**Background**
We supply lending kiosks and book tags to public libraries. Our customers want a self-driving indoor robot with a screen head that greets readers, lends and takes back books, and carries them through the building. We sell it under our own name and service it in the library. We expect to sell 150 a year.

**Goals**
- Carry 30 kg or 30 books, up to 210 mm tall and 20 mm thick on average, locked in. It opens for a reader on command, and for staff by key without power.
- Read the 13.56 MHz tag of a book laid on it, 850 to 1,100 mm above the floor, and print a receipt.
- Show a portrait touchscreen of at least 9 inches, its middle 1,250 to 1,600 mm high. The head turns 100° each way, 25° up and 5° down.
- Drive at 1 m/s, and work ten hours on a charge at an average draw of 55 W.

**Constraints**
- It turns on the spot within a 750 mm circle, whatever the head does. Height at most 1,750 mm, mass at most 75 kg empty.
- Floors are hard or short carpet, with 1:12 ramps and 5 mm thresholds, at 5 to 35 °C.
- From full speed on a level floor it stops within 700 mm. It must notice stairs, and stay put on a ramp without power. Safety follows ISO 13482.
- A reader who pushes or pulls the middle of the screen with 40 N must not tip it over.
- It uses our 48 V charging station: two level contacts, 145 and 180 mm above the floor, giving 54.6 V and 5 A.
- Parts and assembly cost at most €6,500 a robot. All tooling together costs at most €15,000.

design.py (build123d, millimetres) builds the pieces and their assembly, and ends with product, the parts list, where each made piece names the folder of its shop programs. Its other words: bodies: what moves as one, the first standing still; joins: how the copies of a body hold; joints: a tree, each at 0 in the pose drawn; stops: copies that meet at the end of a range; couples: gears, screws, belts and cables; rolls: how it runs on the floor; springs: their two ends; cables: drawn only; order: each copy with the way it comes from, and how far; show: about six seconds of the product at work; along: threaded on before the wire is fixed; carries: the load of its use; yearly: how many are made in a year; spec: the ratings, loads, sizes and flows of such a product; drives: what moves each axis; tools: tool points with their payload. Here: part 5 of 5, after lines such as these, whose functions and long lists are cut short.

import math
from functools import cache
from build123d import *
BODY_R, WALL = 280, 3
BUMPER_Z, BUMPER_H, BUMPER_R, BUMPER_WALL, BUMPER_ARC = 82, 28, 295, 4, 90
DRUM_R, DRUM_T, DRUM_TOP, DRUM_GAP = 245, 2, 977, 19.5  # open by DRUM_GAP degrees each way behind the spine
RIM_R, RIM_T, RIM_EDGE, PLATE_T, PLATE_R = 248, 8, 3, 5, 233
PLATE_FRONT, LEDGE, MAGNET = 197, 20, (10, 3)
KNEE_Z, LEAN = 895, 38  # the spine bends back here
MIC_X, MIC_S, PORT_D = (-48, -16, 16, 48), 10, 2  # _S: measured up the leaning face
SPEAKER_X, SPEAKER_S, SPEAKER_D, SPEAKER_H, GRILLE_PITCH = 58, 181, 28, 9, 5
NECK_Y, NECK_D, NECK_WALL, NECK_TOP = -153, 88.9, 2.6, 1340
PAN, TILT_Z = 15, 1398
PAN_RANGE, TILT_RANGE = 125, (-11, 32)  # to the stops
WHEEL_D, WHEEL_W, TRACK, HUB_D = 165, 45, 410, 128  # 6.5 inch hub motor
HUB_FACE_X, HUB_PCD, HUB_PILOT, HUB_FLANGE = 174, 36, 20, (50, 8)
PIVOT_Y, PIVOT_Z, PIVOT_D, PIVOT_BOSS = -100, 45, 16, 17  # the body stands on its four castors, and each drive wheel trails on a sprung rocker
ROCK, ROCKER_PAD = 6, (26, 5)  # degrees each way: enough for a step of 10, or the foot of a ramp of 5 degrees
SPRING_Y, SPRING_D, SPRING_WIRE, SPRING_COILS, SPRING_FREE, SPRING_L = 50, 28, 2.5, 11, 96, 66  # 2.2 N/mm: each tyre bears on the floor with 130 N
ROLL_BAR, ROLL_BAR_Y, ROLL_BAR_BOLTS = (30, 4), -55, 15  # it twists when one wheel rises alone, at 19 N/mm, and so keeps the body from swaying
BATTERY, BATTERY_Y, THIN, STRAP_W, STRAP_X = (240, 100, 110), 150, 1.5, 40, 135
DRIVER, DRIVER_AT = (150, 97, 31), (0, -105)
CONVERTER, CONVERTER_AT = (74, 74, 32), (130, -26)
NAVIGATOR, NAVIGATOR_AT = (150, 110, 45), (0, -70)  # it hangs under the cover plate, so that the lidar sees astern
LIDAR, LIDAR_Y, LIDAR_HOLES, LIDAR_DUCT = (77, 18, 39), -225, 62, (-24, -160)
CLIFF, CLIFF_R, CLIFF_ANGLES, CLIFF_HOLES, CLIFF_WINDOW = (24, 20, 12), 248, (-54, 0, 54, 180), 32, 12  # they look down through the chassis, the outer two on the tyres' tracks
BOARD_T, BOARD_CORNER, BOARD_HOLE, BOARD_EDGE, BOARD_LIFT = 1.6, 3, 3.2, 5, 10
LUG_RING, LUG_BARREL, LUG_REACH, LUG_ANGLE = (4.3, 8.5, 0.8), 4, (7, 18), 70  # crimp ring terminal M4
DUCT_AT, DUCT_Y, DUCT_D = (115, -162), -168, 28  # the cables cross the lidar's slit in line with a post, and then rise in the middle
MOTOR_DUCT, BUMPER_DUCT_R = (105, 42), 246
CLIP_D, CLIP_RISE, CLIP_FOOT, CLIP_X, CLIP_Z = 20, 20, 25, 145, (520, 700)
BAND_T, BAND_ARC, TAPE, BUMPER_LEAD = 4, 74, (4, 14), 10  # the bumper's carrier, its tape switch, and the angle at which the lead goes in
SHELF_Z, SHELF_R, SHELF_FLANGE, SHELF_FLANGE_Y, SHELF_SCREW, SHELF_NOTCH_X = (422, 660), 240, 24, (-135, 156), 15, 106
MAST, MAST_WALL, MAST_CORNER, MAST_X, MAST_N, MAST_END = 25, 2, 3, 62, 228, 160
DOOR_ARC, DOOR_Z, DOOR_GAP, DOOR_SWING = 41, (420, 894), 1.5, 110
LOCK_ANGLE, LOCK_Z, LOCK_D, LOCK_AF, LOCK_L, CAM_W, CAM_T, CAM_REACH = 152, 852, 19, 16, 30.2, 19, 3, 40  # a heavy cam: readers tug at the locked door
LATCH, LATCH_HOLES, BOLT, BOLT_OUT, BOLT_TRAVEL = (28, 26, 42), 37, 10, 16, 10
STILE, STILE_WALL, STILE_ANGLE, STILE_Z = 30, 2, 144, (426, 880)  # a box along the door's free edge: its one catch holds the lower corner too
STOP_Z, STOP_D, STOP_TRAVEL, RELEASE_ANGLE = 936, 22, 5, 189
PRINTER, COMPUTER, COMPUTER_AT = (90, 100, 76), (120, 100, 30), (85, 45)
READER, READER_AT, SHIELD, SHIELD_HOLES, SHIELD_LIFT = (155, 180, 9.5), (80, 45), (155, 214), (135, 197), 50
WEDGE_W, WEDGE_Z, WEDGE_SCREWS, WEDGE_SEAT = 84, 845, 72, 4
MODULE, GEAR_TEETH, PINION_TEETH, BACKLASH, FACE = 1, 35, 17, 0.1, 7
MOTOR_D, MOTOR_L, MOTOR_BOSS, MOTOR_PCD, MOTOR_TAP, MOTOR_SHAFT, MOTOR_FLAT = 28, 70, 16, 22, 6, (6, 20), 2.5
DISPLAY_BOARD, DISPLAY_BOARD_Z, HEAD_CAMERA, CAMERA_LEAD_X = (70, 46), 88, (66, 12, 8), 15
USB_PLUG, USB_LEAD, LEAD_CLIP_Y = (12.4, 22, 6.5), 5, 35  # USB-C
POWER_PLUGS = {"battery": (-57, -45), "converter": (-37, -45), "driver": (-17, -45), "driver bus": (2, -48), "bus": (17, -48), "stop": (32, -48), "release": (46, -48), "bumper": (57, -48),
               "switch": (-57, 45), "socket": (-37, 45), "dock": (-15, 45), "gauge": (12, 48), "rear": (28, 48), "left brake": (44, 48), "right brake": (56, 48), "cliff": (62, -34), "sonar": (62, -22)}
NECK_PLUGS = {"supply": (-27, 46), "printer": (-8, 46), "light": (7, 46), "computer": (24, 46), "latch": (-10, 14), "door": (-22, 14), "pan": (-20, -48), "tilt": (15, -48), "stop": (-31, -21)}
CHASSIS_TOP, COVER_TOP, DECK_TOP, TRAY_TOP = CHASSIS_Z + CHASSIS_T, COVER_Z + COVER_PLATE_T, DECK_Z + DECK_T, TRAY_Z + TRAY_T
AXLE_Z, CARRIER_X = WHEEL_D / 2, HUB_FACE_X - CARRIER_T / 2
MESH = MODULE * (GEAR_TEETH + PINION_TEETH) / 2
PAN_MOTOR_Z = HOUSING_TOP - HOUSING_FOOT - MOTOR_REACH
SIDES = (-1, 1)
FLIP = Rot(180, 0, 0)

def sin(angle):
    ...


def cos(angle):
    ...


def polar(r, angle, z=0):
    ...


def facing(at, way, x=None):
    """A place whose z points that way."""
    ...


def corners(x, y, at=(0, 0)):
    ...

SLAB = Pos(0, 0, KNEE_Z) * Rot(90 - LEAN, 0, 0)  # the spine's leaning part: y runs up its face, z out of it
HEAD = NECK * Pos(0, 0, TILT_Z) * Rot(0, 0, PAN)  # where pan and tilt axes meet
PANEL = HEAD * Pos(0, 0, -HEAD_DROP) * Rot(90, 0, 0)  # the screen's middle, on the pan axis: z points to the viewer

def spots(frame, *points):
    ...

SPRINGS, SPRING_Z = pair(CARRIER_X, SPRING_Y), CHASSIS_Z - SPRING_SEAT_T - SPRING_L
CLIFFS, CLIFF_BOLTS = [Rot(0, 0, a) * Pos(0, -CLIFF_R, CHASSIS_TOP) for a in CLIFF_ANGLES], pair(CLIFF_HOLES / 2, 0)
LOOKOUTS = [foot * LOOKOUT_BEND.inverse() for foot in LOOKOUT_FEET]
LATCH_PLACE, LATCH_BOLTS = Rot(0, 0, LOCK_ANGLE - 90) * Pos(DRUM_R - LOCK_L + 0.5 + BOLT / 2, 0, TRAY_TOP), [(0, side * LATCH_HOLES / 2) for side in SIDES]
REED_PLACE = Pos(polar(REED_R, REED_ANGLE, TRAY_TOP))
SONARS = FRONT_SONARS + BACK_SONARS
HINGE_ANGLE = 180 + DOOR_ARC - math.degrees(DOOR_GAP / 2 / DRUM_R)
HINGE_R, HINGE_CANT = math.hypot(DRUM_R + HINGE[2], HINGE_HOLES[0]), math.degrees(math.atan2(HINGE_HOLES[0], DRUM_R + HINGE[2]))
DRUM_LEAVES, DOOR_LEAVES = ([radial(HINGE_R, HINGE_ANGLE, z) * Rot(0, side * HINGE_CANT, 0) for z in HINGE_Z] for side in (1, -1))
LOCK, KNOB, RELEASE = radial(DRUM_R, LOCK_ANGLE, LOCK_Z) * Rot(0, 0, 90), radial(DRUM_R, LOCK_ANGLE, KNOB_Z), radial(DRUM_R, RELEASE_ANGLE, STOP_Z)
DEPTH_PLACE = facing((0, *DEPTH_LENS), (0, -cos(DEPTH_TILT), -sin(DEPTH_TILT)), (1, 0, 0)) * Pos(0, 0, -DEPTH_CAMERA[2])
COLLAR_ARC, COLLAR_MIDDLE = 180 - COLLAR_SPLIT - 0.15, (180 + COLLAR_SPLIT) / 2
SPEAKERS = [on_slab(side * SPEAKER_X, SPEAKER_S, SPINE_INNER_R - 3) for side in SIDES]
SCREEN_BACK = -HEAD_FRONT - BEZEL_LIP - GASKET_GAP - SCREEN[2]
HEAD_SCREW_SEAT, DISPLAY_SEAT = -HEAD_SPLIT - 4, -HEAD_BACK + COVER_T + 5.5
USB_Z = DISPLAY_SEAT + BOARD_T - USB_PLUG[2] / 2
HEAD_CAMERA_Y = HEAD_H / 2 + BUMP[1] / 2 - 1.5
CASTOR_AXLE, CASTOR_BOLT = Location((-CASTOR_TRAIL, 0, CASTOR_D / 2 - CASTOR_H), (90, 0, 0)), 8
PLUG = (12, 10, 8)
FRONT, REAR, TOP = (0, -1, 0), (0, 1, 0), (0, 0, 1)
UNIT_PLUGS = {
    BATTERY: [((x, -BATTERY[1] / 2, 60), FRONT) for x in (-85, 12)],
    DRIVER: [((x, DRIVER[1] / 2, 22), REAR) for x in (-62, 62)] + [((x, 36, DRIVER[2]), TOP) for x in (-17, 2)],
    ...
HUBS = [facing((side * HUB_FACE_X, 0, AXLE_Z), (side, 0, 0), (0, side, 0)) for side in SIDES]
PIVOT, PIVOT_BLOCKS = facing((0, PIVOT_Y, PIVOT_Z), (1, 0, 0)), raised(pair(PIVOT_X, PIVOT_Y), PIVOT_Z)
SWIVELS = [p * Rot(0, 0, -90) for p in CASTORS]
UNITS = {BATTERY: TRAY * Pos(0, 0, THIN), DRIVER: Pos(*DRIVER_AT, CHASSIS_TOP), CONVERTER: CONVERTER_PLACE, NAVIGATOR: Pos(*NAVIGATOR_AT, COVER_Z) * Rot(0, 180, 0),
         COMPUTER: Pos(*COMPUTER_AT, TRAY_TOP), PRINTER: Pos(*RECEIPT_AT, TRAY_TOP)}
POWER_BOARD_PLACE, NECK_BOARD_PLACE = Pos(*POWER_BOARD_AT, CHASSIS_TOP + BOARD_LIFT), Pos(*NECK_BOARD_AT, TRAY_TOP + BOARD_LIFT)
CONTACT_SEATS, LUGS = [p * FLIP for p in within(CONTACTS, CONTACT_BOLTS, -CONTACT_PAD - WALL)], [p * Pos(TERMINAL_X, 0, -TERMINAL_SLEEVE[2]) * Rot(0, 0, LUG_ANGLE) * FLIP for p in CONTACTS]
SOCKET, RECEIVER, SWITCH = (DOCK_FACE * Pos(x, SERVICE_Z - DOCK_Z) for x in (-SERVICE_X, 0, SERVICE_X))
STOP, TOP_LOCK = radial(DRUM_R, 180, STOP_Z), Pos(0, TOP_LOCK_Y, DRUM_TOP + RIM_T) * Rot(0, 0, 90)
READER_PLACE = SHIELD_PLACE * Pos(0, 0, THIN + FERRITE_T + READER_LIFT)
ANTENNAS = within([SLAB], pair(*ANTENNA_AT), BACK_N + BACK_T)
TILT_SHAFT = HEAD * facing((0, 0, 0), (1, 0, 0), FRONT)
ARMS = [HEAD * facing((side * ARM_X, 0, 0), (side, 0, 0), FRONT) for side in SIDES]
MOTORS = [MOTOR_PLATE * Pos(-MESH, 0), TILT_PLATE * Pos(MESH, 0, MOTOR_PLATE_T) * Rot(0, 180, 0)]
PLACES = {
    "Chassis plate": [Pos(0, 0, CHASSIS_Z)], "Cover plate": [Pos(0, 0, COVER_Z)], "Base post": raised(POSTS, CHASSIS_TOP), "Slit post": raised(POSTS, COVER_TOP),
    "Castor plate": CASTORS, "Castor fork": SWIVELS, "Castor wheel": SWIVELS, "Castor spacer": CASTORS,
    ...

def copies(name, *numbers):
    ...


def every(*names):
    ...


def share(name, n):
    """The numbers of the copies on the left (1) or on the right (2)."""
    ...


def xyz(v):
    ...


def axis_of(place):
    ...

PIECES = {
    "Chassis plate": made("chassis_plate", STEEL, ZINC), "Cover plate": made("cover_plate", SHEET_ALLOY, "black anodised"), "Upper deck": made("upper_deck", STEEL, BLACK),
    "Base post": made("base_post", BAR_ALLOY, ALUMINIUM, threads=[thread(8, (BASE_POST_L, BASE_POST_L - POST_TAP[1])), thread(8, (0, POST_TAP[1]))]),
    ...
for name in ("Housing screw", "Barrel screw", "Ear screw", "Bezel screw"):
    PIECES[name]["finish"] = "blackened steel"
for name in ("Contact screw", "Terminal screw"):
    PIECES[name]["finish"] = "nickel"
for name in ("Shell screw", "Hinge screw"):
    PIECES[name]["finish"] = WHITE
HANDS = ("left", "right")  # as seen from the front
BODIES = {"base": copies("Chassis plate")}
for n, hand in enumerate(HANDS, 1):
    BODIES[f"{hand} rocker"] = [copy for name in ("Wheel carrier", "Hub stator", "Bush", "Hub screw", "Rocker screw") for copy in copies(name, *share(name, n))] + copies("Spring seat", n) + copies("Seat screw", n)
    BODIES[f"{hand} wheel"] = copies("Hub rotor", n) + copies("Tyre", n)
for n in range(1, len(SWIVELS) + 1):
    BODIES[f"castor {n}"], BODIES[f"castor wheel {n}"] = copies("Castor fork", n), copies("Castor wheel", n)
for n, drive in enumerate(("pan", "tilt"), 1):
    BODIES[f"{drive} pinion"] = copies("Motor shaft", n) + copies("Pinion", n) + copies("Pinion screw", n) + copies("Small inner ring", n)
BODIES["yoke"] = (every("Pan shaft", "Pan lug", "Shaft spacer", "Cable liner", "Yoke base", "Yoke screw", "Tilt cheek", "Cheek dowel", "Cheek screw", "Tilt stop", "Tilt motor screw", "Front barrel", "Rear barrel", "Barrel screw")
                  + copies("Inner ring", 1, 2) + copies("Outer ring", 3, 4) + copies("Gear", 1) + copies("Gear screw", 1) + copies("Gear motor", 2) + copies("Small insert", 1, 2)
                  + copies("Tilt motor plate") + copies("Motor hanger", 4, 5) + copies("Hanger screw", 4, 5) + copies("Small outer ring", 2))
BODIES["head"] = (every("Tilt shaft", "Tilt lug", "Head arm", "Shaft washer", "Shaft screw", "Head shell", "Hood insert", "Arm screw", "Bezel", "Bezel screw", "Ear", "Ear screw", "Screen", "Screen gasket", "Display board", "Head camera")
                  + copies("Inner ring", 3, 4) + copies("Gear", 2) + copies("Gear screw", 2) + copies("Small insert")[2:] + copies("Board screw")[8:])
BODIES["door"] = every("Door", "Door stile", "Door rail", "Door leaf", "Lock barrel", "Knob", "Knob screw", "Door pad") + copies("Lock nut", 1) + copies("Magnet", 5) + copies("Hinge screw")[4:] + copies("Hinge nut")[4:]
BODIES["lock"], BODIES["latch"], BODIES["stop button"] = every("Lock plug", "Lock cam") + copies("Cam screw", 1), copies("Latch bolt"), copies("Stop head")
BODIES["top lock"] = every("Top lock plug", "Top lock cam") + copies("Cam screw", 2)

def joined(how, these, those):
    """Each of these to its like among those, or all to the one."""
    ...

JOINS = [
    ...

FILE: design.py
    *joined("glue", copies("Collar cap"), copies("Rear collar")), *joined("glue", copies("Rear trim"), copies("Collar cap")),
    *joined("glue", every("Head camera", "Screen gasket"), copies("Bezel")), *joined("glue", copies("Screen"), copies("Screen gasket")), *joined("glue", copies("Cable liner"), copies("Pan shaft")),
    *joined("press", copies("Inner ring"), every("Pan shaft", "Tilt shaft")), *joined("press", every("Pan lug", "Tilt lug"), every("Pan shaft", "Tilt shaft")),
    *joined("press", copies("Small outer ring"), copies("Pan housing") + copies("Tilt cheek", 1)), *joined("press", copies("Gear", 2), copies("Tilt shaft")),
    *joined("press", copies("Pan stop"), copies("Pan housing")), *joined("press", copies("Tilt stop"), copies("Tilt cheek", 2)), *joined("press", copies("Cheek dowel"), copies("Yoke base")),
    # The inserts are knurled, and melted in with a hot tip
    *joined("press", copies("Long insert"), every("Camera wedge", "Speaker bar")), *joined("press", copies("Small insert")[:2], copies("Front barrel")),
    *joined("press", copies("Small insert")[2:6] + copies("Hood insert"), copies("Head shell")), *joined("press", copies("Small insert")[6:], copies("Bezel")),
    # The sheet flows into the groove of each clinch nut, and the rivet nuts are upset behind the mast's wall
    *joined("press", copies("Cover nut"), copies("Cover plate")), *joined("press", every("Deck nut", "Foot nut"), copies("Upper deck")),
    *joined("press", copies("Bracket nut"), copies("Drum bracket")), *joined("press", every("Unit nut", "Board nut"), copies("Electronics deck")), *joined("press", copies("Rim nut"), copies("Top ring")),
    *joined("press", copies("Hinge nut"), every("Drum", "Door")), *joined("crimp", copies("Mast nut"), copies("Mast tube")),
]


def joint(name, on, moves, place, kind="hinge", **more):
    return {"name": name, "type": kind, "on": on, "moves": moves, "at": xyz(place.position), "axis": xyz(axis_of(place)), **more}


JOINTS = [
    # Its spring presses each rocker's wheel on the floor: it stands in the middle of its swing where the floor is level.
    *[joint(f"{hand} rocker", "base", f"{hand} rocker", PIVOT * Pos(0, 0, side * CARRIER_X), range=[-ROCK, ROCK], holds_by="load") for hand, side in zip(HANDS, SIDES)],
    *[joint(f"{hand} wheel", f"{hand} rocker", f"{hand} wheel", facing((side * TRACK / 2, 0, AXLE_Z), (1, 0, 0))) for hand, side in zip(HANDS, SIDES)],
    *[joint(f"castor {n}", "base", f"castor {n}", p) for n, p in enumerate(SWIVELS, 1)],
    *[joint(f"castor wheel {n}", f"castor {n}", f"castor wheel {n}", p * CASTOR_AXLE * FLIP) for n, p in enumerate(SWIVELS, 1)],
    # Steel pins end pan and tilt; the controller, from its absolute encoders, keeps 5 and 1 degrees short of them.
    joint("pan", "base", "yoke", HEAD, range=[-PAN_RANGE - PAN, PAN_RANGE - PAN]), joint("pan pinion", "base", "pan pinion", MOTORS[0]),
    joint("tilt", "yoke", "head", ARMS[0], range=list(TILT_RANGE)), joint("tilt pinion", "yoke", "tilt pinion", MOTORS[1]),
    joint("door", "base", "door", Pos(polar(HINGE_R, HINGE_ANGLE, LOCK_Z)), range=[0, DOOR_SWING], after={"latch": BOLT_TRAVEL}, holds_by=["Lock cam-1", "Latch bolt-1"]),
    joint("latch", "base", "latch", LATCH_PLACE, "slide", range=[0, BOLT_TRAVEL]),
    joint("lock", "door", "lock", LOCK, range=[-90, 0], holds_by=["Lock plug-1", "Lock barrel-1"]),  # its wafers hold it, and a key turns it
    joint("top lock", "base", "top lock", TOP_LOCK, range=[0, 90], holds_by=["Top lock plug-1", "Top lock barrel-1"]),
    joint("stop button", "base", "stop button", STOP * FLIP, "slide", range=[0, STOP_TRAVEL], holds_by=["Stop head-1", "Stop body-1"]),  # it latches in, and a twist lets it go
]


# ---- Order of assembly
def put(names, way, travel):
    return [{"put": names, "from": xyz(way), "travel": travel}]


def fit(name, *numbers, travel=25, sign=1):
    """Each copy goes in along its own axis."""
    steps = {}
    for n in numbers or range(1, len(PLACES[name]) + 1):
        steps.setdefault(tuple(xyz(axis_of(PLACES[name][n - 1]) * sign)), []).append(f"{name}-{n}")
    return [{"put": names, "from": list(way), "travel": travel} for way, names in steps.items()]


def group(name, first, steps, *path, **more):
    """Built aside, then brought in by those moves, listed from its place outward."""
    return [{"group": name, "steps": [{"put": first}, *steps]}, {"put": [f"@{name}"], "path": [xyz(move) for move in path], **more}]


def bring(names, *path):
    return [{"put": names, "path": [xyz(move) for move in path]}]


def span(first, last):
    return range(first, last + 1)


ABOVE, BELOW, AHEAD, BEHIND = Vector(TOP), -Vector(TOP), Vector(FRONT), Vector(REAR)
LOOK, ACROSS, OUT_OF_SLAB = axis_of(PANEL), axis_of(TILT_SHAFT), axis_of(SLAB)


def castor(n):
    return put(copies("Castor plate", n) + copies("Castor fork", n) + copies("Castor wheel", n), BELOW, 20)


def rocker(n):
    steps = [*fit("Bush", *share("Bush", n)), *fit("Spring seat", n, travel=60), *fit("Seat screw", n, travel=70)]
    return [*group(f"{HANDS[n - 1]} rocker", copies("Wheel carrier", n), steps, axis_of(HUBS[n - 1]) * 36), *fit("Circlip", n, travel=10)]


def hub_motor(n):
    return [*bring(copies("Hub stator", n) + copies("Hub rotor", n) + copies("Tyre", n), axis_of(HUBS[n - 1]) * 5, BELOW * 170), *fit("Hub screw", *share("Hub screw", n), travel=40)]


def lookout(n):
    steps = fit("Cliff sensor", 4 + n) + fit("Cliff screw", 7 + 2 * n, 8 + 2 * n)
    return group(f"lookout {n}", copies("Cliff bracket", n), steps, BELOW * 20) + fit("Cliff screw", 11 + 2 * n, 12 + 2 * n, travel=45)


def sonars(*numbers):
    return [step for n in numbers for step in put(copies("Sonar probe", n) + copies("Sonar sleeve", n), -axis_of(SONARS[n - 1]), 20)]


def bearing(n, way, travel):
    return put(copies("Inner ring", n) + copies("Outer ring", n), way, travel)


def pinion_bearing(n):
    return put(copies("Small inner ring", n) + copies("Small outer ring", n), -axis_of(MOTORS[n - 1]), 10)


def gear_motor(n, travel):
    return put(copies("Gear motor", n) + copies("Motor shaft", n), -axis_of(MOTORS[n - 1]), travel)


def pinion(n):
    return put(copies("Pinion", n), axis_of(MOTORS[n - 1]), 20) + fit("Pinion screw", n, travel=8)


ORDER = [
    {"put": copies("Chassis plate")}, *fit("Castor stud", sign=-1, travel=42), *fit("Chassis grommet"), *fit("Rocker pad"), *fit("Spring seat", 3, 4), *fit("Seat screw", 3, 4), *fit("Base post"), *fit("Post screw", *span(1, 4)),
    *put(copies("Castor spacer"), BELOW, 40), *[step for n in span(1, 4) for step in castor(n)], *fit("Castor bolt", travel=42), *fit("Castor nut", travel=15),
    # The blocks' screws draw the springs down to their fitted length.
    *group("axle", copies("Rocker axle"), [*put(copies("Pivot block", 1), (-1, 0, 0), 65), *put(copies("Pivot block", 2), (1, 0, 0), 65), *fit("Axle screw"), *rocker(1), *rocker(2),
                                           *fit("Anti-roll bar", sign=-1), *fit("Rocker screw", travel=35), *fit("Rocker spring", travel=70)], BELOW * 100), *fit("Block screw"), *hub_motor(1), *hub_motor(2),
    *fit("Cliff sensor", *span(1, 4)), *fit("Cliff screw", *span(1, 8)), *fit("Battery tray"), *fit("Battery"), *group("strap", copies("Battery strap"), put(copies("Battery pad"), BELOW, 120), ABOVE * 130), *fit("Strap screw"),
    *put(every("Wheel driver", "Converter"), ABOVE, 40), *fit("Unit screw", *span(1, 8)), *fit("Board standoff", *span(1, 4)), *fit("Power board"), *fit("Board screw", *span(1, 4)),
    *group("front shell", copies("Front shell"), [*sonars(*span(1, 6)), *put(copies("Bumper carrier"), AHEAD, 300), *fit("Bumper screw"), *fit("Bumper washer"), *fit("Bumper nut"),
                                                  *put(every("Tape switch", "Bumper"), AHEAD, 310)], ABOVE * 260),
    *group("cover", copies("Cover plate"), [*fit("Cover nut"), *fit("Cable clip", 1, 2), *fit("Lidar"), *fit("Lidar screw"), *fit("Grommet", 1), *fit("Small grommet"),
                                            *fit("Navigation computer"), *fit("Unit screw", *span(9, 12))], ABOVE * 70), *fit("Slit post"), *fit("Shell screw", *span(1, 4)),
    *group("rear shell", copies("Rear shell"), [*sonars(7, 8), *put(copies("Dock panel"), AHEAD, 30), *fit("Dock contact"), *fit("Contact screw"), *fit("Contact washer"), *fit("Contact nut"),
                                               *fit("Terminal screw"), *fit("Terminal sleeve"), *fit("Ring terminal"), *fit("Terminal washer"), *fit("Terminal nut"), *fit("Charge socket"), *fit("Socket nut"),
                                               *fit("Dock receiver"), *fit("Receiver nut"), *fit("Main switch", travel=35), *fit("Switch nut", 1, travel=35)], BEHIND * 230), *fit("Shell screw", *span(5, 12)),
    *group("deck", copies("Upper deck"), [*fit("Deck nut"), *fit("Foot nut"), *fit("Upright"), *fit("Upright screw"), *fit("Grommet", 2), *lookout(1), *lookout(2),
                                          *[step for n in span(1, 4) for step in group(f"bracket {n}", copies("Drum bracket", n), fit("Bracket nut", n), ABOVE * 25)], *fit("Bracket screw", *span(1, 4))], ABOVE * 30),
    *fit("Post screw", *span(5, 8)),
    *group("mast", copies("Mast foot"), [*fit("Mast tube"), *fit("Mast bar"), *fit("Neck saddle"), *fit("Neck tube"), *fit("Mast nut")], ABOVE * 60), *bring(copies("Foot screw"), ABOVE * 60, BEHIND * 550),
    *group("electronics deck", copies("Electronics deck"), [
        *fit("Unit nut"), *fit("Board nut"), *group("camera", copies("Camera wedge"), [*fit("Long insert", 1, 2), *fit("Depth camera"), *fit("Camera screw"), *fit("Camera gasket"), *fit("Camera window")], AHEAD * 30),
        *fit("Wedge screw"), *fit("Grommet", 3)], BEHIND * 560), *fit("Frame screw", *span(9, 12)), *fit("Tie screw"),
    *group("bin", copies("Bin wall"), fit("Cable clip", 3, 4), BEHIND * 450), *put(copies("Shelf"), BEHIND, 450), *fit("Frame screw", *span(1, 8)),
    *put(every("Interface computer", "Printer"), ABOVE, 20), *fit("Unit screw", *span(13, 20)), *fit("Board standoff", *span(5, 8)), *fit("Neck board"), *fit("Board screw", *span(5, 8)),
    *fit("Shield post"), *fit("Reader shield"), *fit("Shield screw"), *fit("Ferrite sheet"), *fit("Reader spacer"), *fit("RFID reader"),
    *put(copies("Slit ring"), ABOVE, 1100), *fit("Shell screw", *span(13, 16)), *group("drum", copies("Drum"), fit("Hinge nut", *span(1, 4)), ABOVE * 1050), *fit("Bracket screw", *span(5, 8)),
    *group("door", copies("Door"), [*put(copies("Door stile"), AHEAD, 80), *put(copies("Door rail"), polar(-1, STILE_ANGLE), 120),
                                    *fit("Hinge nut", *span(5, 8)), *put(every("Door leaf", "Drum leaf"), axis_of(DOOR_LEAVES[0]), 20), *fit("Hinge screw", *span(5, 8)),
                                    *put(every("Lock barrel", "Lock plug"), axis_of(LOCK), 40), *fit("Lock nut", 1, travel=35), *fit("Lock cam", sign=-1), *fit("Cam screw", 1),
                                    *fit("Knob"), *fit("Knob screw"), *fit("Door pad", sign=-1), *fit("Magnet", 5)], BEHIND * 120), *fit("Hinge screw", *span(1, 4)),
    *put(every("Latch body", "Latch bolt"), ABOVE, 100), *fit("Latch screw"), *fit("Reed switch"),
    *fit("Release button", travel=35), *bring(copies("Switch nut", 2), axis_of(RELEASE) * -26, ABOVE * 500),
    *put(every("Stop body", "Stop head"), BEHIND, 25), *bring(copies("Stop nut"), AHEAD * 15, ABOVE * 500), *bring(copies("Stop contacts"), AHEAD * 15, ABOVE * 500),
    *group("top ring", copies("Top ring"), fit("Rim nut"), ABOVE * 8, BEHIND * 520), *fit("Frame screw", *span(13, 16)),
    *group("spine", copies("Spine"), [*put(copies("Light window"), BEHIND, 30), *put(copies("Light bar"), BEHIND, 30), *put(copies("Microphones"), -OUT_OF_SLAB, 30),
                                      *put(copies("Spine hook"), BEHIND, 40), *put(copies("Speaker bar"), -OUT_OF_SLAB, 40), *fit("Long insert", 3, 4), *fit("Speaker", sign=-1),
                                      *put(copies("Front trim"), BELOW, 60)], ABOVE * 280, AHEAD * 300), *fit("Shell screw", 21, 22), *put(copies("Neck ring"), ABOVE, 280), *put(copies("Camera bezel"), AHEAD, 30),
    *[step for n, side in ((1, 1), (2, -1)) for step in group(f"collar {n}", copies("Rear collar", n), [*fit("Collar cap", n), *put(copies("Rear trim", n), BELOW, 60)], polar(220, side * COLLAR_MIDDLE))],
    *fit("Shell screw", *span(17, 20)), *bring(copies("Top rim"), ABOVE * 3.5, BEHIND * 520), *fit("Rim screw"),
    *group("spine cover", copies("Spine cover"), fit("Antenna", travel=60), BEHIND * 200), *fit("Cover screw", travel=50), *fit("Bar screw", travel=50),
    # The top plate goes in hooks first, its rear raised and its cam turned aside; then the key locks it.
    *group("top plate", copies("Top plate"), [*fit("Magnet", *span(1, 4), sign=-1), *fit("Top hook", sign=-1), *put(every("Top lock barrel", "Top lock plug"), ABOVE, 25), *fit("Lock nut", 2),
                                              *fit("Top lock cam", sign=-1), *fit("Cam screw", 2)], BEHIND * 12, ABOVE * 20, BEHIND * 480,
           turn={"at": [0, -PLATE_FRONT, DRUM_TOP + RIM_T - PLATE_T], "axis": [1, 0, 0], "angle": 2}),
    # Each main bearing is pressed on to its shaft by its inner ring, on the bench; the outer rings slide into their seats.
    *group("pan drive", copies("Pan housing"), [
        *pinion_bearing(1),
        *group("pan shaft", copies("Pan shaft"), [*fit("Pan lug"), *put(copies("Bearing cap"), BELOW, 50), *bearing(2, BELOW, 50), *put(every("Shaft spacer", "Bearing spacer"), BELOW, 45), *bearing(1, BELOW, 30)], ABOVE * 50),
        *fit("Cap screw"), *fit("Pan stop", travel=35), *fit("Gear", 1, sign=-1), *fit("Gear screw", 1), *fit("Motor hanger", 1, 2, 3),
        *group("pan motor", copies("Motor plate"), [*gear_motor(1, 30), *fit("Pan motor screw"), *pinion(1)], BELOW * 40), *fit("Hanger screw", 1, 2, 3)], ABOVE * 140), *fit("Housing screw"),
    *group("yoke", copies("Yoke base"), fit("Cheek dowel"), ABOVE * 25), *fit("Yoke screw"), *fit("Cable liner", travel=90),
    *group("tilt drive", copies("Tilt shaft"), [
        *fit("Tilt lug", travel=35), *fit("Gear", 2, travel=35), *fit("Gear screw", 2), *bearing(3, -ACROSS, 25), *group("motor cheek", copies("Tilt cheek", 1), [*pinion_bearing(2), *fit("Motor hanger", 4, 5)], -ACROSS * 40),
        *group("tilt motor", copies("Tilt motor plate"), [*gear_motor(2, 30), *fit("Tilt motor screw"), *pinion(2)], ACROSS * 120), *fit("Hanger screw", 4, 5), *bearing(4, ACROSS, 25)], -ACROSS * 120),
    *group("free cheek", copies("Tilt cheek", 2), fit("Tilt stop"), ACROSS * 30), *fit("Cheek screw"),
    *group("barrel", copies("Front barrel"), fit("Small insert", 1, 2), LOOK * 60), *put(copies("Rear barrel"), -LOOK, 60), *fit("Barrel screw", travel=40), *fit("Head arm"), *fit("Shaft washer"), *fit("Shaft screw"),
    *group("head", copies("Head shell"), [*fit("Hood insert"), *fit("Small insert", *span(3, 6)), *fit("Display board"), *fit("Board screw", *span(9, 12))], LOOK * 70), *fit("Arm screw"), *fit("Ear"), *fit("Ear screw"),
    *group("face", copies("Bezel"), [*fit("Small insert", *span(7, 13)), *put(copies("Screen gasket"), -LOOK, 20), *put(copies("Screen"), -LOOK, 20), *put(copies("Head camera"), -LOOK, 20)], LOOK * 30), *fit("Bezel screw"),
]


# ---- Cables
def cable(d, *way, finish="black rubber"):
    """Straight runs from corner to corner, with bends of 3.5 diameters' radius. A name in the list says which body carries the corners after it."""
    body, points = "base", []
    for item in way:
        if isinstance(item, str):
            body = item
        else:
            points.append((body, Vector(item)))
    runs = [b - a for (_, a), (_, b) in zip(points, points[1:])]
    through = [(*points[0], runs[0])]
    for (body, at), before, after in zip(points[1:], runs, runs[1:]):
        reach = max(3.5 * d * math.tan(math.radians(before.get_angle(after)) / 2), d)
        through += [(body, at - before.normalized() * reach, before), (body, at + after.normalized() * reach, after)]
    through.append((*points[-1], runs[-1]))
    return {"d": d, "finish": finish, "through": [[body, xyz(at), xyz(run.normalized())] for body, at, run in through]}


def lead(unit, n, length):
    """From a unit's plug straight out."""
    at, way = UNIT_PLUGS[unit][n]
    return spots(UNITS[unit], *[Vector(at) + Vector(way) * (PLUG[2] + reach) for reach in (0, length)])


def riser(board, at, z):
    """From a board's socket straight up."""
    socket = (board * Pos(*at, BOARD_T + PLUG[2])).position
    return [socket, Vector(socket.X, socket.Y, z)]


def power(name, z, pin=0):
    x, y = POWER_PLUGS[name]
    return riser(POWER_BOARD_PLACE, (x + pin, y), z)


def neck(name, z):
    return riser(NECK_BOARD_PLACE, NECK_PLUGS[name], z)


def duct(lane, start, end):
    """One of five lanes through the grommets: across the lidar's slit, over to the middle, and up the bin's wall."""
    x, y = (corners(5, 5) + [(0, 0)])[lane]
    low, high = (DUCT_AT[0] + x, DUCT_AT[1] + y), (x, DUCT_Y + y)
    return [(*low, start), (*low, DECK_TOP + 25 + x / 2), (*high, CLIP_Z[0] - 30 + x / 2), (*high, end)]


def astern(side, z, y):
    """Through the clip beside the battery, to that depth behind it."""
    return [(side * CLIP_X, BATTERY_Y - 55, z), (side * CLIP_X, y, z)]


def to_hub(n, y, z):
    """Down through the chassis and out through the carrier, into the hub motor's axle."""
    side, (x, behind) = SIDES[n], MOTOR_DUCT
    return [(side * x, behind + y, z), f"{HANDS[n]} rocker", (side * x, behind + y, AXLE_Z + 8), (side * (x + 7), y, AXLE_Z), (side * (HUB_FACE_X - 4), y, AXLE_Z)]


def from_cliff(n, x):
    """Out of a cliff sensor's inner face, and up."""
    return spots(CLIFFS[n], (x, CLIFF[1] / 2, 7), (x, CLIFF[1] / 2 + 14, 7), (x, CLIFF[1] / 2 + 14, 27))


def from_lookout(n, x):
    """Out of the back of a sensor that looks ahead."""
    return spots(LOOKOUTS[n], (x, 0, CLIFF[2]), (x, 0, CLIFF[2] + 22 - x))


def from_sonar(n, x=0):
    return spots(SONARS[n], (x, 0, -18), (x, 0, -42))


def knee(x, angle, n=MAST_N + MAST / 2):
    return x, -n * cos(angle), KNEE_Z + n * sin(angle)


def mast(x):
    """From the electronics deck up between the mast's tubes."""
    return [(x, DUCT_Y - 22, TRAY_TOP + 20), knee(x, 14), knee(x, 32)]


SONAR_CHAIN = (5, 4, 2, 3, 1, 0)
RED, BLUE, GREY, YELLOW = "red rubber", "blue rubber", "grey rubber", "yellow rubber"
CABLES = [
    # Supply
    cable(6, *lead(BATTERY, 0, 50), *power("battery", 185.5)[::-1], finish=RED),
    cable(2.5, *lead(BATTERY, 1, 9), power("gauge", 0)[0], finish=GREY),
    *[cable(3, *power("switch", 226.7 + 1.6 * side, 2.5 * side), *astern(-1, 226.7 + 1.6 * side, 224), *spots(SWITCH, (0, 4 * side, -48), (0, 4 * side, -26)), finish=RED) for side in SIDES],
    cable(5, *power("socket", 232.5), *astern(-1, 232.5, 212), (-10, 212, 232.5), *spots(SOCKET, (0, 0, -50), (0, 0, -16)), finish=RED),
    *[cable(3, *power("dock", 238.2 + 1.6 * side, 2.5 * side), *astern(-1, 238.2 + 1.6 * side, 226 + 2 * side), (-75 + 4 * side, 238 + 2 * side, 238.2 + 1.6 * side),
            *spots(p, (LUG_REACH[1] + 28, 4, 20 - 3 * side), (LUG_REACH[1] + 10, 0, 2), (LUG_REACH[1], 0, 2)), finish=RED) for p, side in zip(LUGS, SIDES)],
    cable(5, *power("converter", 198), *lead(CONVERTER, 2, 34)[::-1], finish=RED),
    cable(6, *lead(CONVERTER, 1, 28), (24, -170, 192), *lead(NAVIGATOR, 1, 37)[::-1], finish=RED),
    cable(6, *lead(CONVERTER, 0, 24), *duct(0, 200, 956), (-28, -100, 956), (-28, 110, 956), *neck("supply", 956)[::-1], finish=RED),

    # Wheels
    cable(6, *power("driver", 186), *lead(DRIVER, 2, 23)[::-1], finish=RED),
    cable(3, *power("driver bus", 178), *lead(DRIVER, 3, 15)[::-1], finish=GREY),
    *[cable(7, *lead(DRIVER, n, 14), *to_hub(n, -1, 175)) for n in range(2)],
    *[cable(3, *power(f"{hand} brake", 170), *to_hub(n, 6, 170)) for n, hand in enumerate(HANDS)],
    # Stop circuit and the base's sensors
    cable(4, *power("stop", 186), (60, -110, 180), *duct(1, 205, 928), (-20, -100, 928), (-20, 140, 928), *spots(STOP, (0, 0, -72), (0, 0, -47)), finish=YELLOW),
    cable(4, *neck("stop", STOP_Z + 10), *spots(STOP, (10, 10, -68), (10, 10, -47)), finish=YELLOW),
    cable(2.5, *power("release", 174), (130, -80, 174), *duct(4, 200, 934), (-13, -100, 934), (-13, 60, 934), (-30, 150, 938), *spots(RELEASE, (0, 0, -50), (0, 0, -26)), finish=YELLOW),
    cable(3, polar(BODY_R + BAND_T, BUMPER_LEAD, BUMPER_Z), polar(BUMPER_DUCT_R, BUMPER_LEAD, BUMPER_Z), polar(BUMPER_DUCT_R, BUMPER_LEAD, 166), *power("bumper", 166)[::-1], finish=GREY),
    cable(3, *power("sonar", 190), (150, -60, 190), *from_sonar(SONAR_CHAIN[0], 3)[::-1], finish=GREY),
    *[cable(3, *from_sonar(a, -3), *from_sonar(b, 3)[::-1], finish=GREY) for a, b in zip(SONAR_CHAIN, SONAR_CHAIN[1:])],
    cable(2.5, *power("cliff", 194), (-150, -90, 194), *from_cliff(0, -5)[::-1], finish=GREY),
    *[cable(2.5, *from_cliff(n, 5), *from_cliff(n + 1, -5)[::-1], finish=GREY) for n in (0, 1)],
    cable(2.5, *from_cliff(2, 5), *[(DUCT_AT[0] + 9, DUCT_AT[1], z) for z in (215, 305)], *from_lookout(1, 5)[::-1], finish=GREY),
    cable(2.5, *from_lookout(1, -5), *from_lookout(0, 0)[::-1], finish=GREY),
    cable(3, *power("rear", 232), *astern(1, 232, 212), *from_sonar(6, -3)[::-1], finish=GREY),
    cable(2.5, *from_sonar(6, 3), *from_cliff(3, -5)[::-1], finish=GREY), cable(2.5, *from_cliff(3, 5), *from_sonar(7, -3)[::-1], finish=GREY),
    cable(3, *from_sonar(7, 3), (-60, 215, 200), *spots(RECEIVER, (0, 0, -40), (0, 0, -20)), finish=GREY),
    # Navigation computer
    cable(3, *power("bus", 180), (17, -100, 180), (0, -165, 180), *lead(NAVIGATOR, 2, 32)[::-1], finish=GREY),
    cable(4, *lead(NAVIGATOR, 0, 25), (120, -118, 228), *duct(3, 228, 922), (37, -130, 922), *lead(COMPUTER, 0, 45)[::-1], finish=BLUE),
    cable(3, *lead(NAVIGATOR, 3, 27), (*LIDAR_DUCT, COVER_TOP + 11), (LIDAR_DUCT[0], LIDAR_Y + LIDAR[0] / 2, COVER_TOP + 11)),
    cable(4, *lead(NAVIGATOR, 4, 64), (120, -197, 228), *duct(2, 228, WEDGE_Z - 45), (0, -190, WEDGE_Z), (0, DEPTH_PLACE.position.Y, WEDGE_Z)),
    # Under the top
    cable(4, *neck("computer", 940), (-10, 135, 940), *lead(COMPUTER, 8, 30)[::-1]),
    cable(4, *neck("printer", 946), *lead(PRINTER, 1, 30)[::-1], finish=RED),
    cable(3, *lead(COMPUTER, 7, 16), (-10, 115, 943), (-67, 70, 943), *lead(PRINTER, 0, 18)[::-1]),
    cable(3, *lead(COMPUTER, 9, 66), *spots(READER_PLACE, (25, 124, 4), (25, READER[1] / 2, 4))),
    cable(2.5, *neck("latch", 932), (-90, 160, 932), (-50, 178, 908), *spots(LATCH_PLACE, (-34, 0, 8), (-LATCH[0] / 2, 0, 8))),
    cable(2.5, *neck("door", 932), (-100, 165, 932), (-55, 186, 912), *spots(REED_PLACE, (-12, -30, 12), (0, 0, 12), (0, 0, 2))),
    # Spine
    cable(2.5, *neck("light", 949), (-22, 60, 949), (-22, -130, 945), *mast(-22)[:2], knee(-22, 19.7, 252), knee(-22, 19.7, 269.3)),
    cable(2.5, *lead(COMPUTER, 4, 125), *mast(35)[:2], knee(35, 30, 269), *spots(SLAB, (35, MIC_S - 5.5, 270))),
    *[cable(2.5, *lead(COMPUTER, n, 140), *mast(43 + 2 * side), *spots(SLAB, (43 + 2 * side, SPEAKER_S - 12, 240)), *spots(p, (0, 0, -24), (0, 0, -SPEAKER_H))) for n, side, p in zip((5, 6), SIDES, SPEAKERS)],
    *[cable(2, *lead(COMPUTER, n, 60), (x, -175, 950), *mast(x)[1:], *spots(p, (-side * 20, -40, 8), (-side * 20, -15, 2), (-side * 20, -5, 2))) for n, x, side, p in zip((1, 3), (-35, 20), SIDES, ANTENNAS)],
    # Neck and head
    cable(3, *neck("pan", 934), (-38, 35, 934), (-38, -130, 934), *mast(-14), (-8, NECK_Y - 20, 1068), *spots(MOTORS[0], (0, -15, -MOTOR_L - 60), (0, -15, 1 - MOTOR_L))),
    cable(3, *neck("tilt", 934), (-31, 40, 934), (-31, -130, 934), *mast(-7), (-2, NECK_Y + 3, 1088), (0, NECK_Y + 3, 1180), (0, NECK_Y + 3, PAN_MOTOR_Z),
          "yoke", *spots(HEAD, (0, 3, -50), (0, 3, -20), (18, MESH, -15), (37, MESH, -15))),
    cable(USB_LEAD, *lead(COMPUTER, 2, 110), *mast(6), (2, NECK_Y - 2, 1088), (0, NECK_Y - 2, 1180), (0, NECK_Y - 2, PAN_MOTOR_Z), "yoke", *spots(HEAD, (0, -2, -50), (0, -2, -24), (0, -22, -6), (0, -30, 5), (0, -47, 8.3)),
          "head", *spots(HEAD, (0, -62, 4), (0, -USB_Z, 4)), *spots(PANEL, (0, DISPLAY_BOARD_Z - DISPLAY_BOARD[1] / 2 - USB_PLUG[1], USB_Z))),
    cable(1.5, "head", *spots(PANEL, *[(CAMERA_LEAD_X, y, z) for y, z in ((HEAD_CAMERA_Y, 90.3), (HEAD_CAMERA_Y, 84.5), (118, 84.5), (DISPLAY_BOARD_Z + DISPLAY_BOARD[1] / 2, DISPLAY_SEAT))])),
    cable(0.3, "head", *spots(PANEL, (DISPLAY_BOARD[0] / 2, DISPLAY_BOARD_Z, DISPLAY_SEAT + 1), (50, DISPLAY_BOARD_Z, DISPLAY_SEAT + 1), (55, DISPLAY_BOARD_Z, SCREEN_BACK)), finish="white plastic"),
]

product = {
    "name": "Self-driving library robot with a screen head",
    "yearly": 150,
    "pieces": PIECES,
    "bodies": BODIES,
    "joins": JOINS,
    "joints": JOINTS,
    "springs": [{"copy": f"Rocker spring-{n}", "from": [f"{hand} rocker", [*at, SPRING_Z]], "to": ["base", [*at, SPRING_Z + SPRING_L]]} for n, hand, at in zip((1, 2), HANDS, SPRINGS)]
    + [{"copy": "Anti-roll bar-1", "from": ["left rocker", [-CARRIER_X, ROLL_BAR_Y, PIVOT_Z]], "to": ["right rocker", [CARRIER_X, ROLL_BAR_Y, PIVOT_Z]]}],
    "stops": [*[{"joint": f"{hand} rocker", "at": at, "between": copies("Wheel carrier", n) + copies("Rocker pad", n + pad)} for n, hand in enumerate(HANDS, 1) for at, pad in ((-ROCK, 0), (ROCK, 2))],
              *[{"joint": "pan", "at": at - PAN, "between": ["Pan lug-1", f"Pan stop-{n}"]} for n, at in enumerate((PAN_RANGE, -PAN_RANGE), 1)],
              *[{"joint": "tilt", "at": at, "between": ["Tilt lug-1", f"Tilt stop-{n}"]} for n, at in enumerate(TILT_RANGE, 1)],
              {"joint": "door", "at": 0, "between": ["Door pad-1", "Shelf-2"]}, {"joint": "door", "at": DOOR_SWING, "between": ["Door leaf-1", "Drum leaf-1"]},
              {"joint": "latch", "at": BOLT_TRAVEL, "between": ["Latch bolt-1", "Latch body-1"]}, {"joint": "stop button", "at": STOP_TRAVEL, "between": ["Stop head-1", "Stop body-1"]}],
    "couples": [{"follows": f"{drive} pinion", "drive": drive, "ratio": -GEAR_TEETH / PINION_TEETH, "between": copies("Pinion", n) + copies("Gear", n)} for n, drive in enumerate(("pan", "tilt"), 1)],
    "rolls": {"along": list(FRONT), "wheels": [[f"{hand} wheel", f"Tyre-{n}"] for n, hand in enumerate(HANDS, 1)] + [[f"castor wheel {n}", f"Castor wheel-{n}"] for n in span(1, 4)]},
    "drives": [*[{"joint": f"{hand} wheel", "by": copies("Hub stator", n) + copies("Hub rotor", n), "rated": 5, "peak": 12, "speed": 695, "brake": True} for n, hand in enumerate(HANDS, 1)],
               *[{"joint": drive, "by": copies("Gear motor", n) + copies("Motor shaft", n), "rated": 2.3, "peak": 4.6, "speed": 87} for n, drive in enumerate(("pan", "tilt"), 1)],
               {"joint": "latch", "by": ["Latch body-1", "Latch bolt-1"], "rated": 3, "peak": 5, "speed": 100}],
    "tools": [{"on": "Shelf-1", "at": [0, 0, SHELF_Z[0]], "payload_kg": 30}],  # the two shelves share it
    "carries": [{"on": ["Shelf-1"], "newtons": 150}, {"on": ["Shelf-2"], "newtons": 150}, {"on": ["Top plate-1"], "newtons": 50}],
    # Rails
    #   48 V, 15 A fuse: battery, shunt and main switch. From there a 5 A fuse feeds the converter, and two cut-offs in series (MOSFETs of 80 V, 50 A, the second precharged) the wheel driver.
    #   48 V, 1 A fuse, ahead of the main switch: the two brakes, 0.2 A each.
    #   54.6 V, 5 A: dock contacts or charging socket, through a diode each, the shunt and the 15 A fuse to the battery.
    #   12 V, limited to 10 A: from the converter, a lead of 2 x 1.5 mm2 (16 A) to the navigation computer, and one up to the neck board.
    #   The neck board fuses each branch: interface computer 2 A and printer 3 A, on 0.5 mm2; head motors and latch 4 A; light bar 0.5 A.
    #   12 V, 0.5 A: the power board's own regulator, for the stop loops and the base's sensors. 5 V by USB: lidar, cameras, reader, microphones, screen.
    # Drives and inputs
    #   Hub motors, 5 A each from the battery at peak torque, with Hall sensors and encoders: wheel driver, one cable each. It slows them at 1 m/s2.
    #   Brakes, applied by their springs whenever power is gone: the power board's brake output, one cable each. The release button lifts them, to push the robot.
    #   Stop button: each of two contacts opens one cut-off and drops the brakes at once, without the controller; the third cuts the neck board's bridges.
    #   After a stop the controller keeps its enables low until it is reset. It reads both contacts and the voltage behind each cut-off, and tries them at each start.
    #   Safety edge: the power board watches its end resistor. Pressed, shorted or broken, it opens the driver's forward limit, without the controller; the robot can still back off.
    #   Eight sonars, six cliff sensors, dock receiver and battery gauge: the controller's RS485 bus, on which it reads the cliff sensors every 20 ms.
    #   The controller allows 1 m/s only while both sensors that look ahead see the floor: it stops in 600, delay included. Otherwise, and in reverse, it allows 0.2 m/s, and stops in 40.
    #   Down a ramp, which the map marks, it allows 0.15 m/s, and stops in 36.
    #   Dock and charging socket: read by the controller, which counts the charge, ends the docking move, and keeps the drive cut while the charging lead is in.
    #   Pan and tilt motors, limited to 1.5 A each, with encoders: the neck board's two bridges, one cable each.
    #   Door latch, 0.6 A, and the door's reed switch: neck board, one cable each. The robot doesn't drive while the door is open.
    #   Light bar: switched by the neck board. Antennas: interface computer, one coaxial lead each.
    # Plugs
    #   Both stop leads latch (Micro-Fit). Safety edge, release button, main switch, door switch and light bar each have a plug that fits no other socket of their board.
    #   So has each of the power board's supply leads: battery, converter, wheel driver, charging socket and dock.
    #   Each RS485 and CAN socket has a TVS array of its own.
    # A cable of several cores is drawn as one, and supply and data share one where they run together
    "cables": CABLES,
    "order": ORDER,
    "show": [{"move": {"roll": 500, "pan": -PAN}, "seconds": 1.3}, {"move": {"pan": -75, "tilt": 10}, "seconds": 0.7}, {"move": {"pan": 50, "tilt": 25}, "seconds": 1.5}, {"move": {"latch": BOLT_TRAVEL}, "seconds": 0.2},
             {"move": {"door": 100}, "seconds": 0.8}, {"move": {"door": 0, "pan": 0, "tilt": 0}, "seconds": 0.8}, {"move": {"latch": 0}, "seconds": 0.2}, {"move": {"roll": 0}, "seconds": 1.1}],
    "spec": {"size": [2 * BUMPER_R, None, 1540], "grams": 61000, "volts": 48, "watts": 55, "run_hours": 10},
}
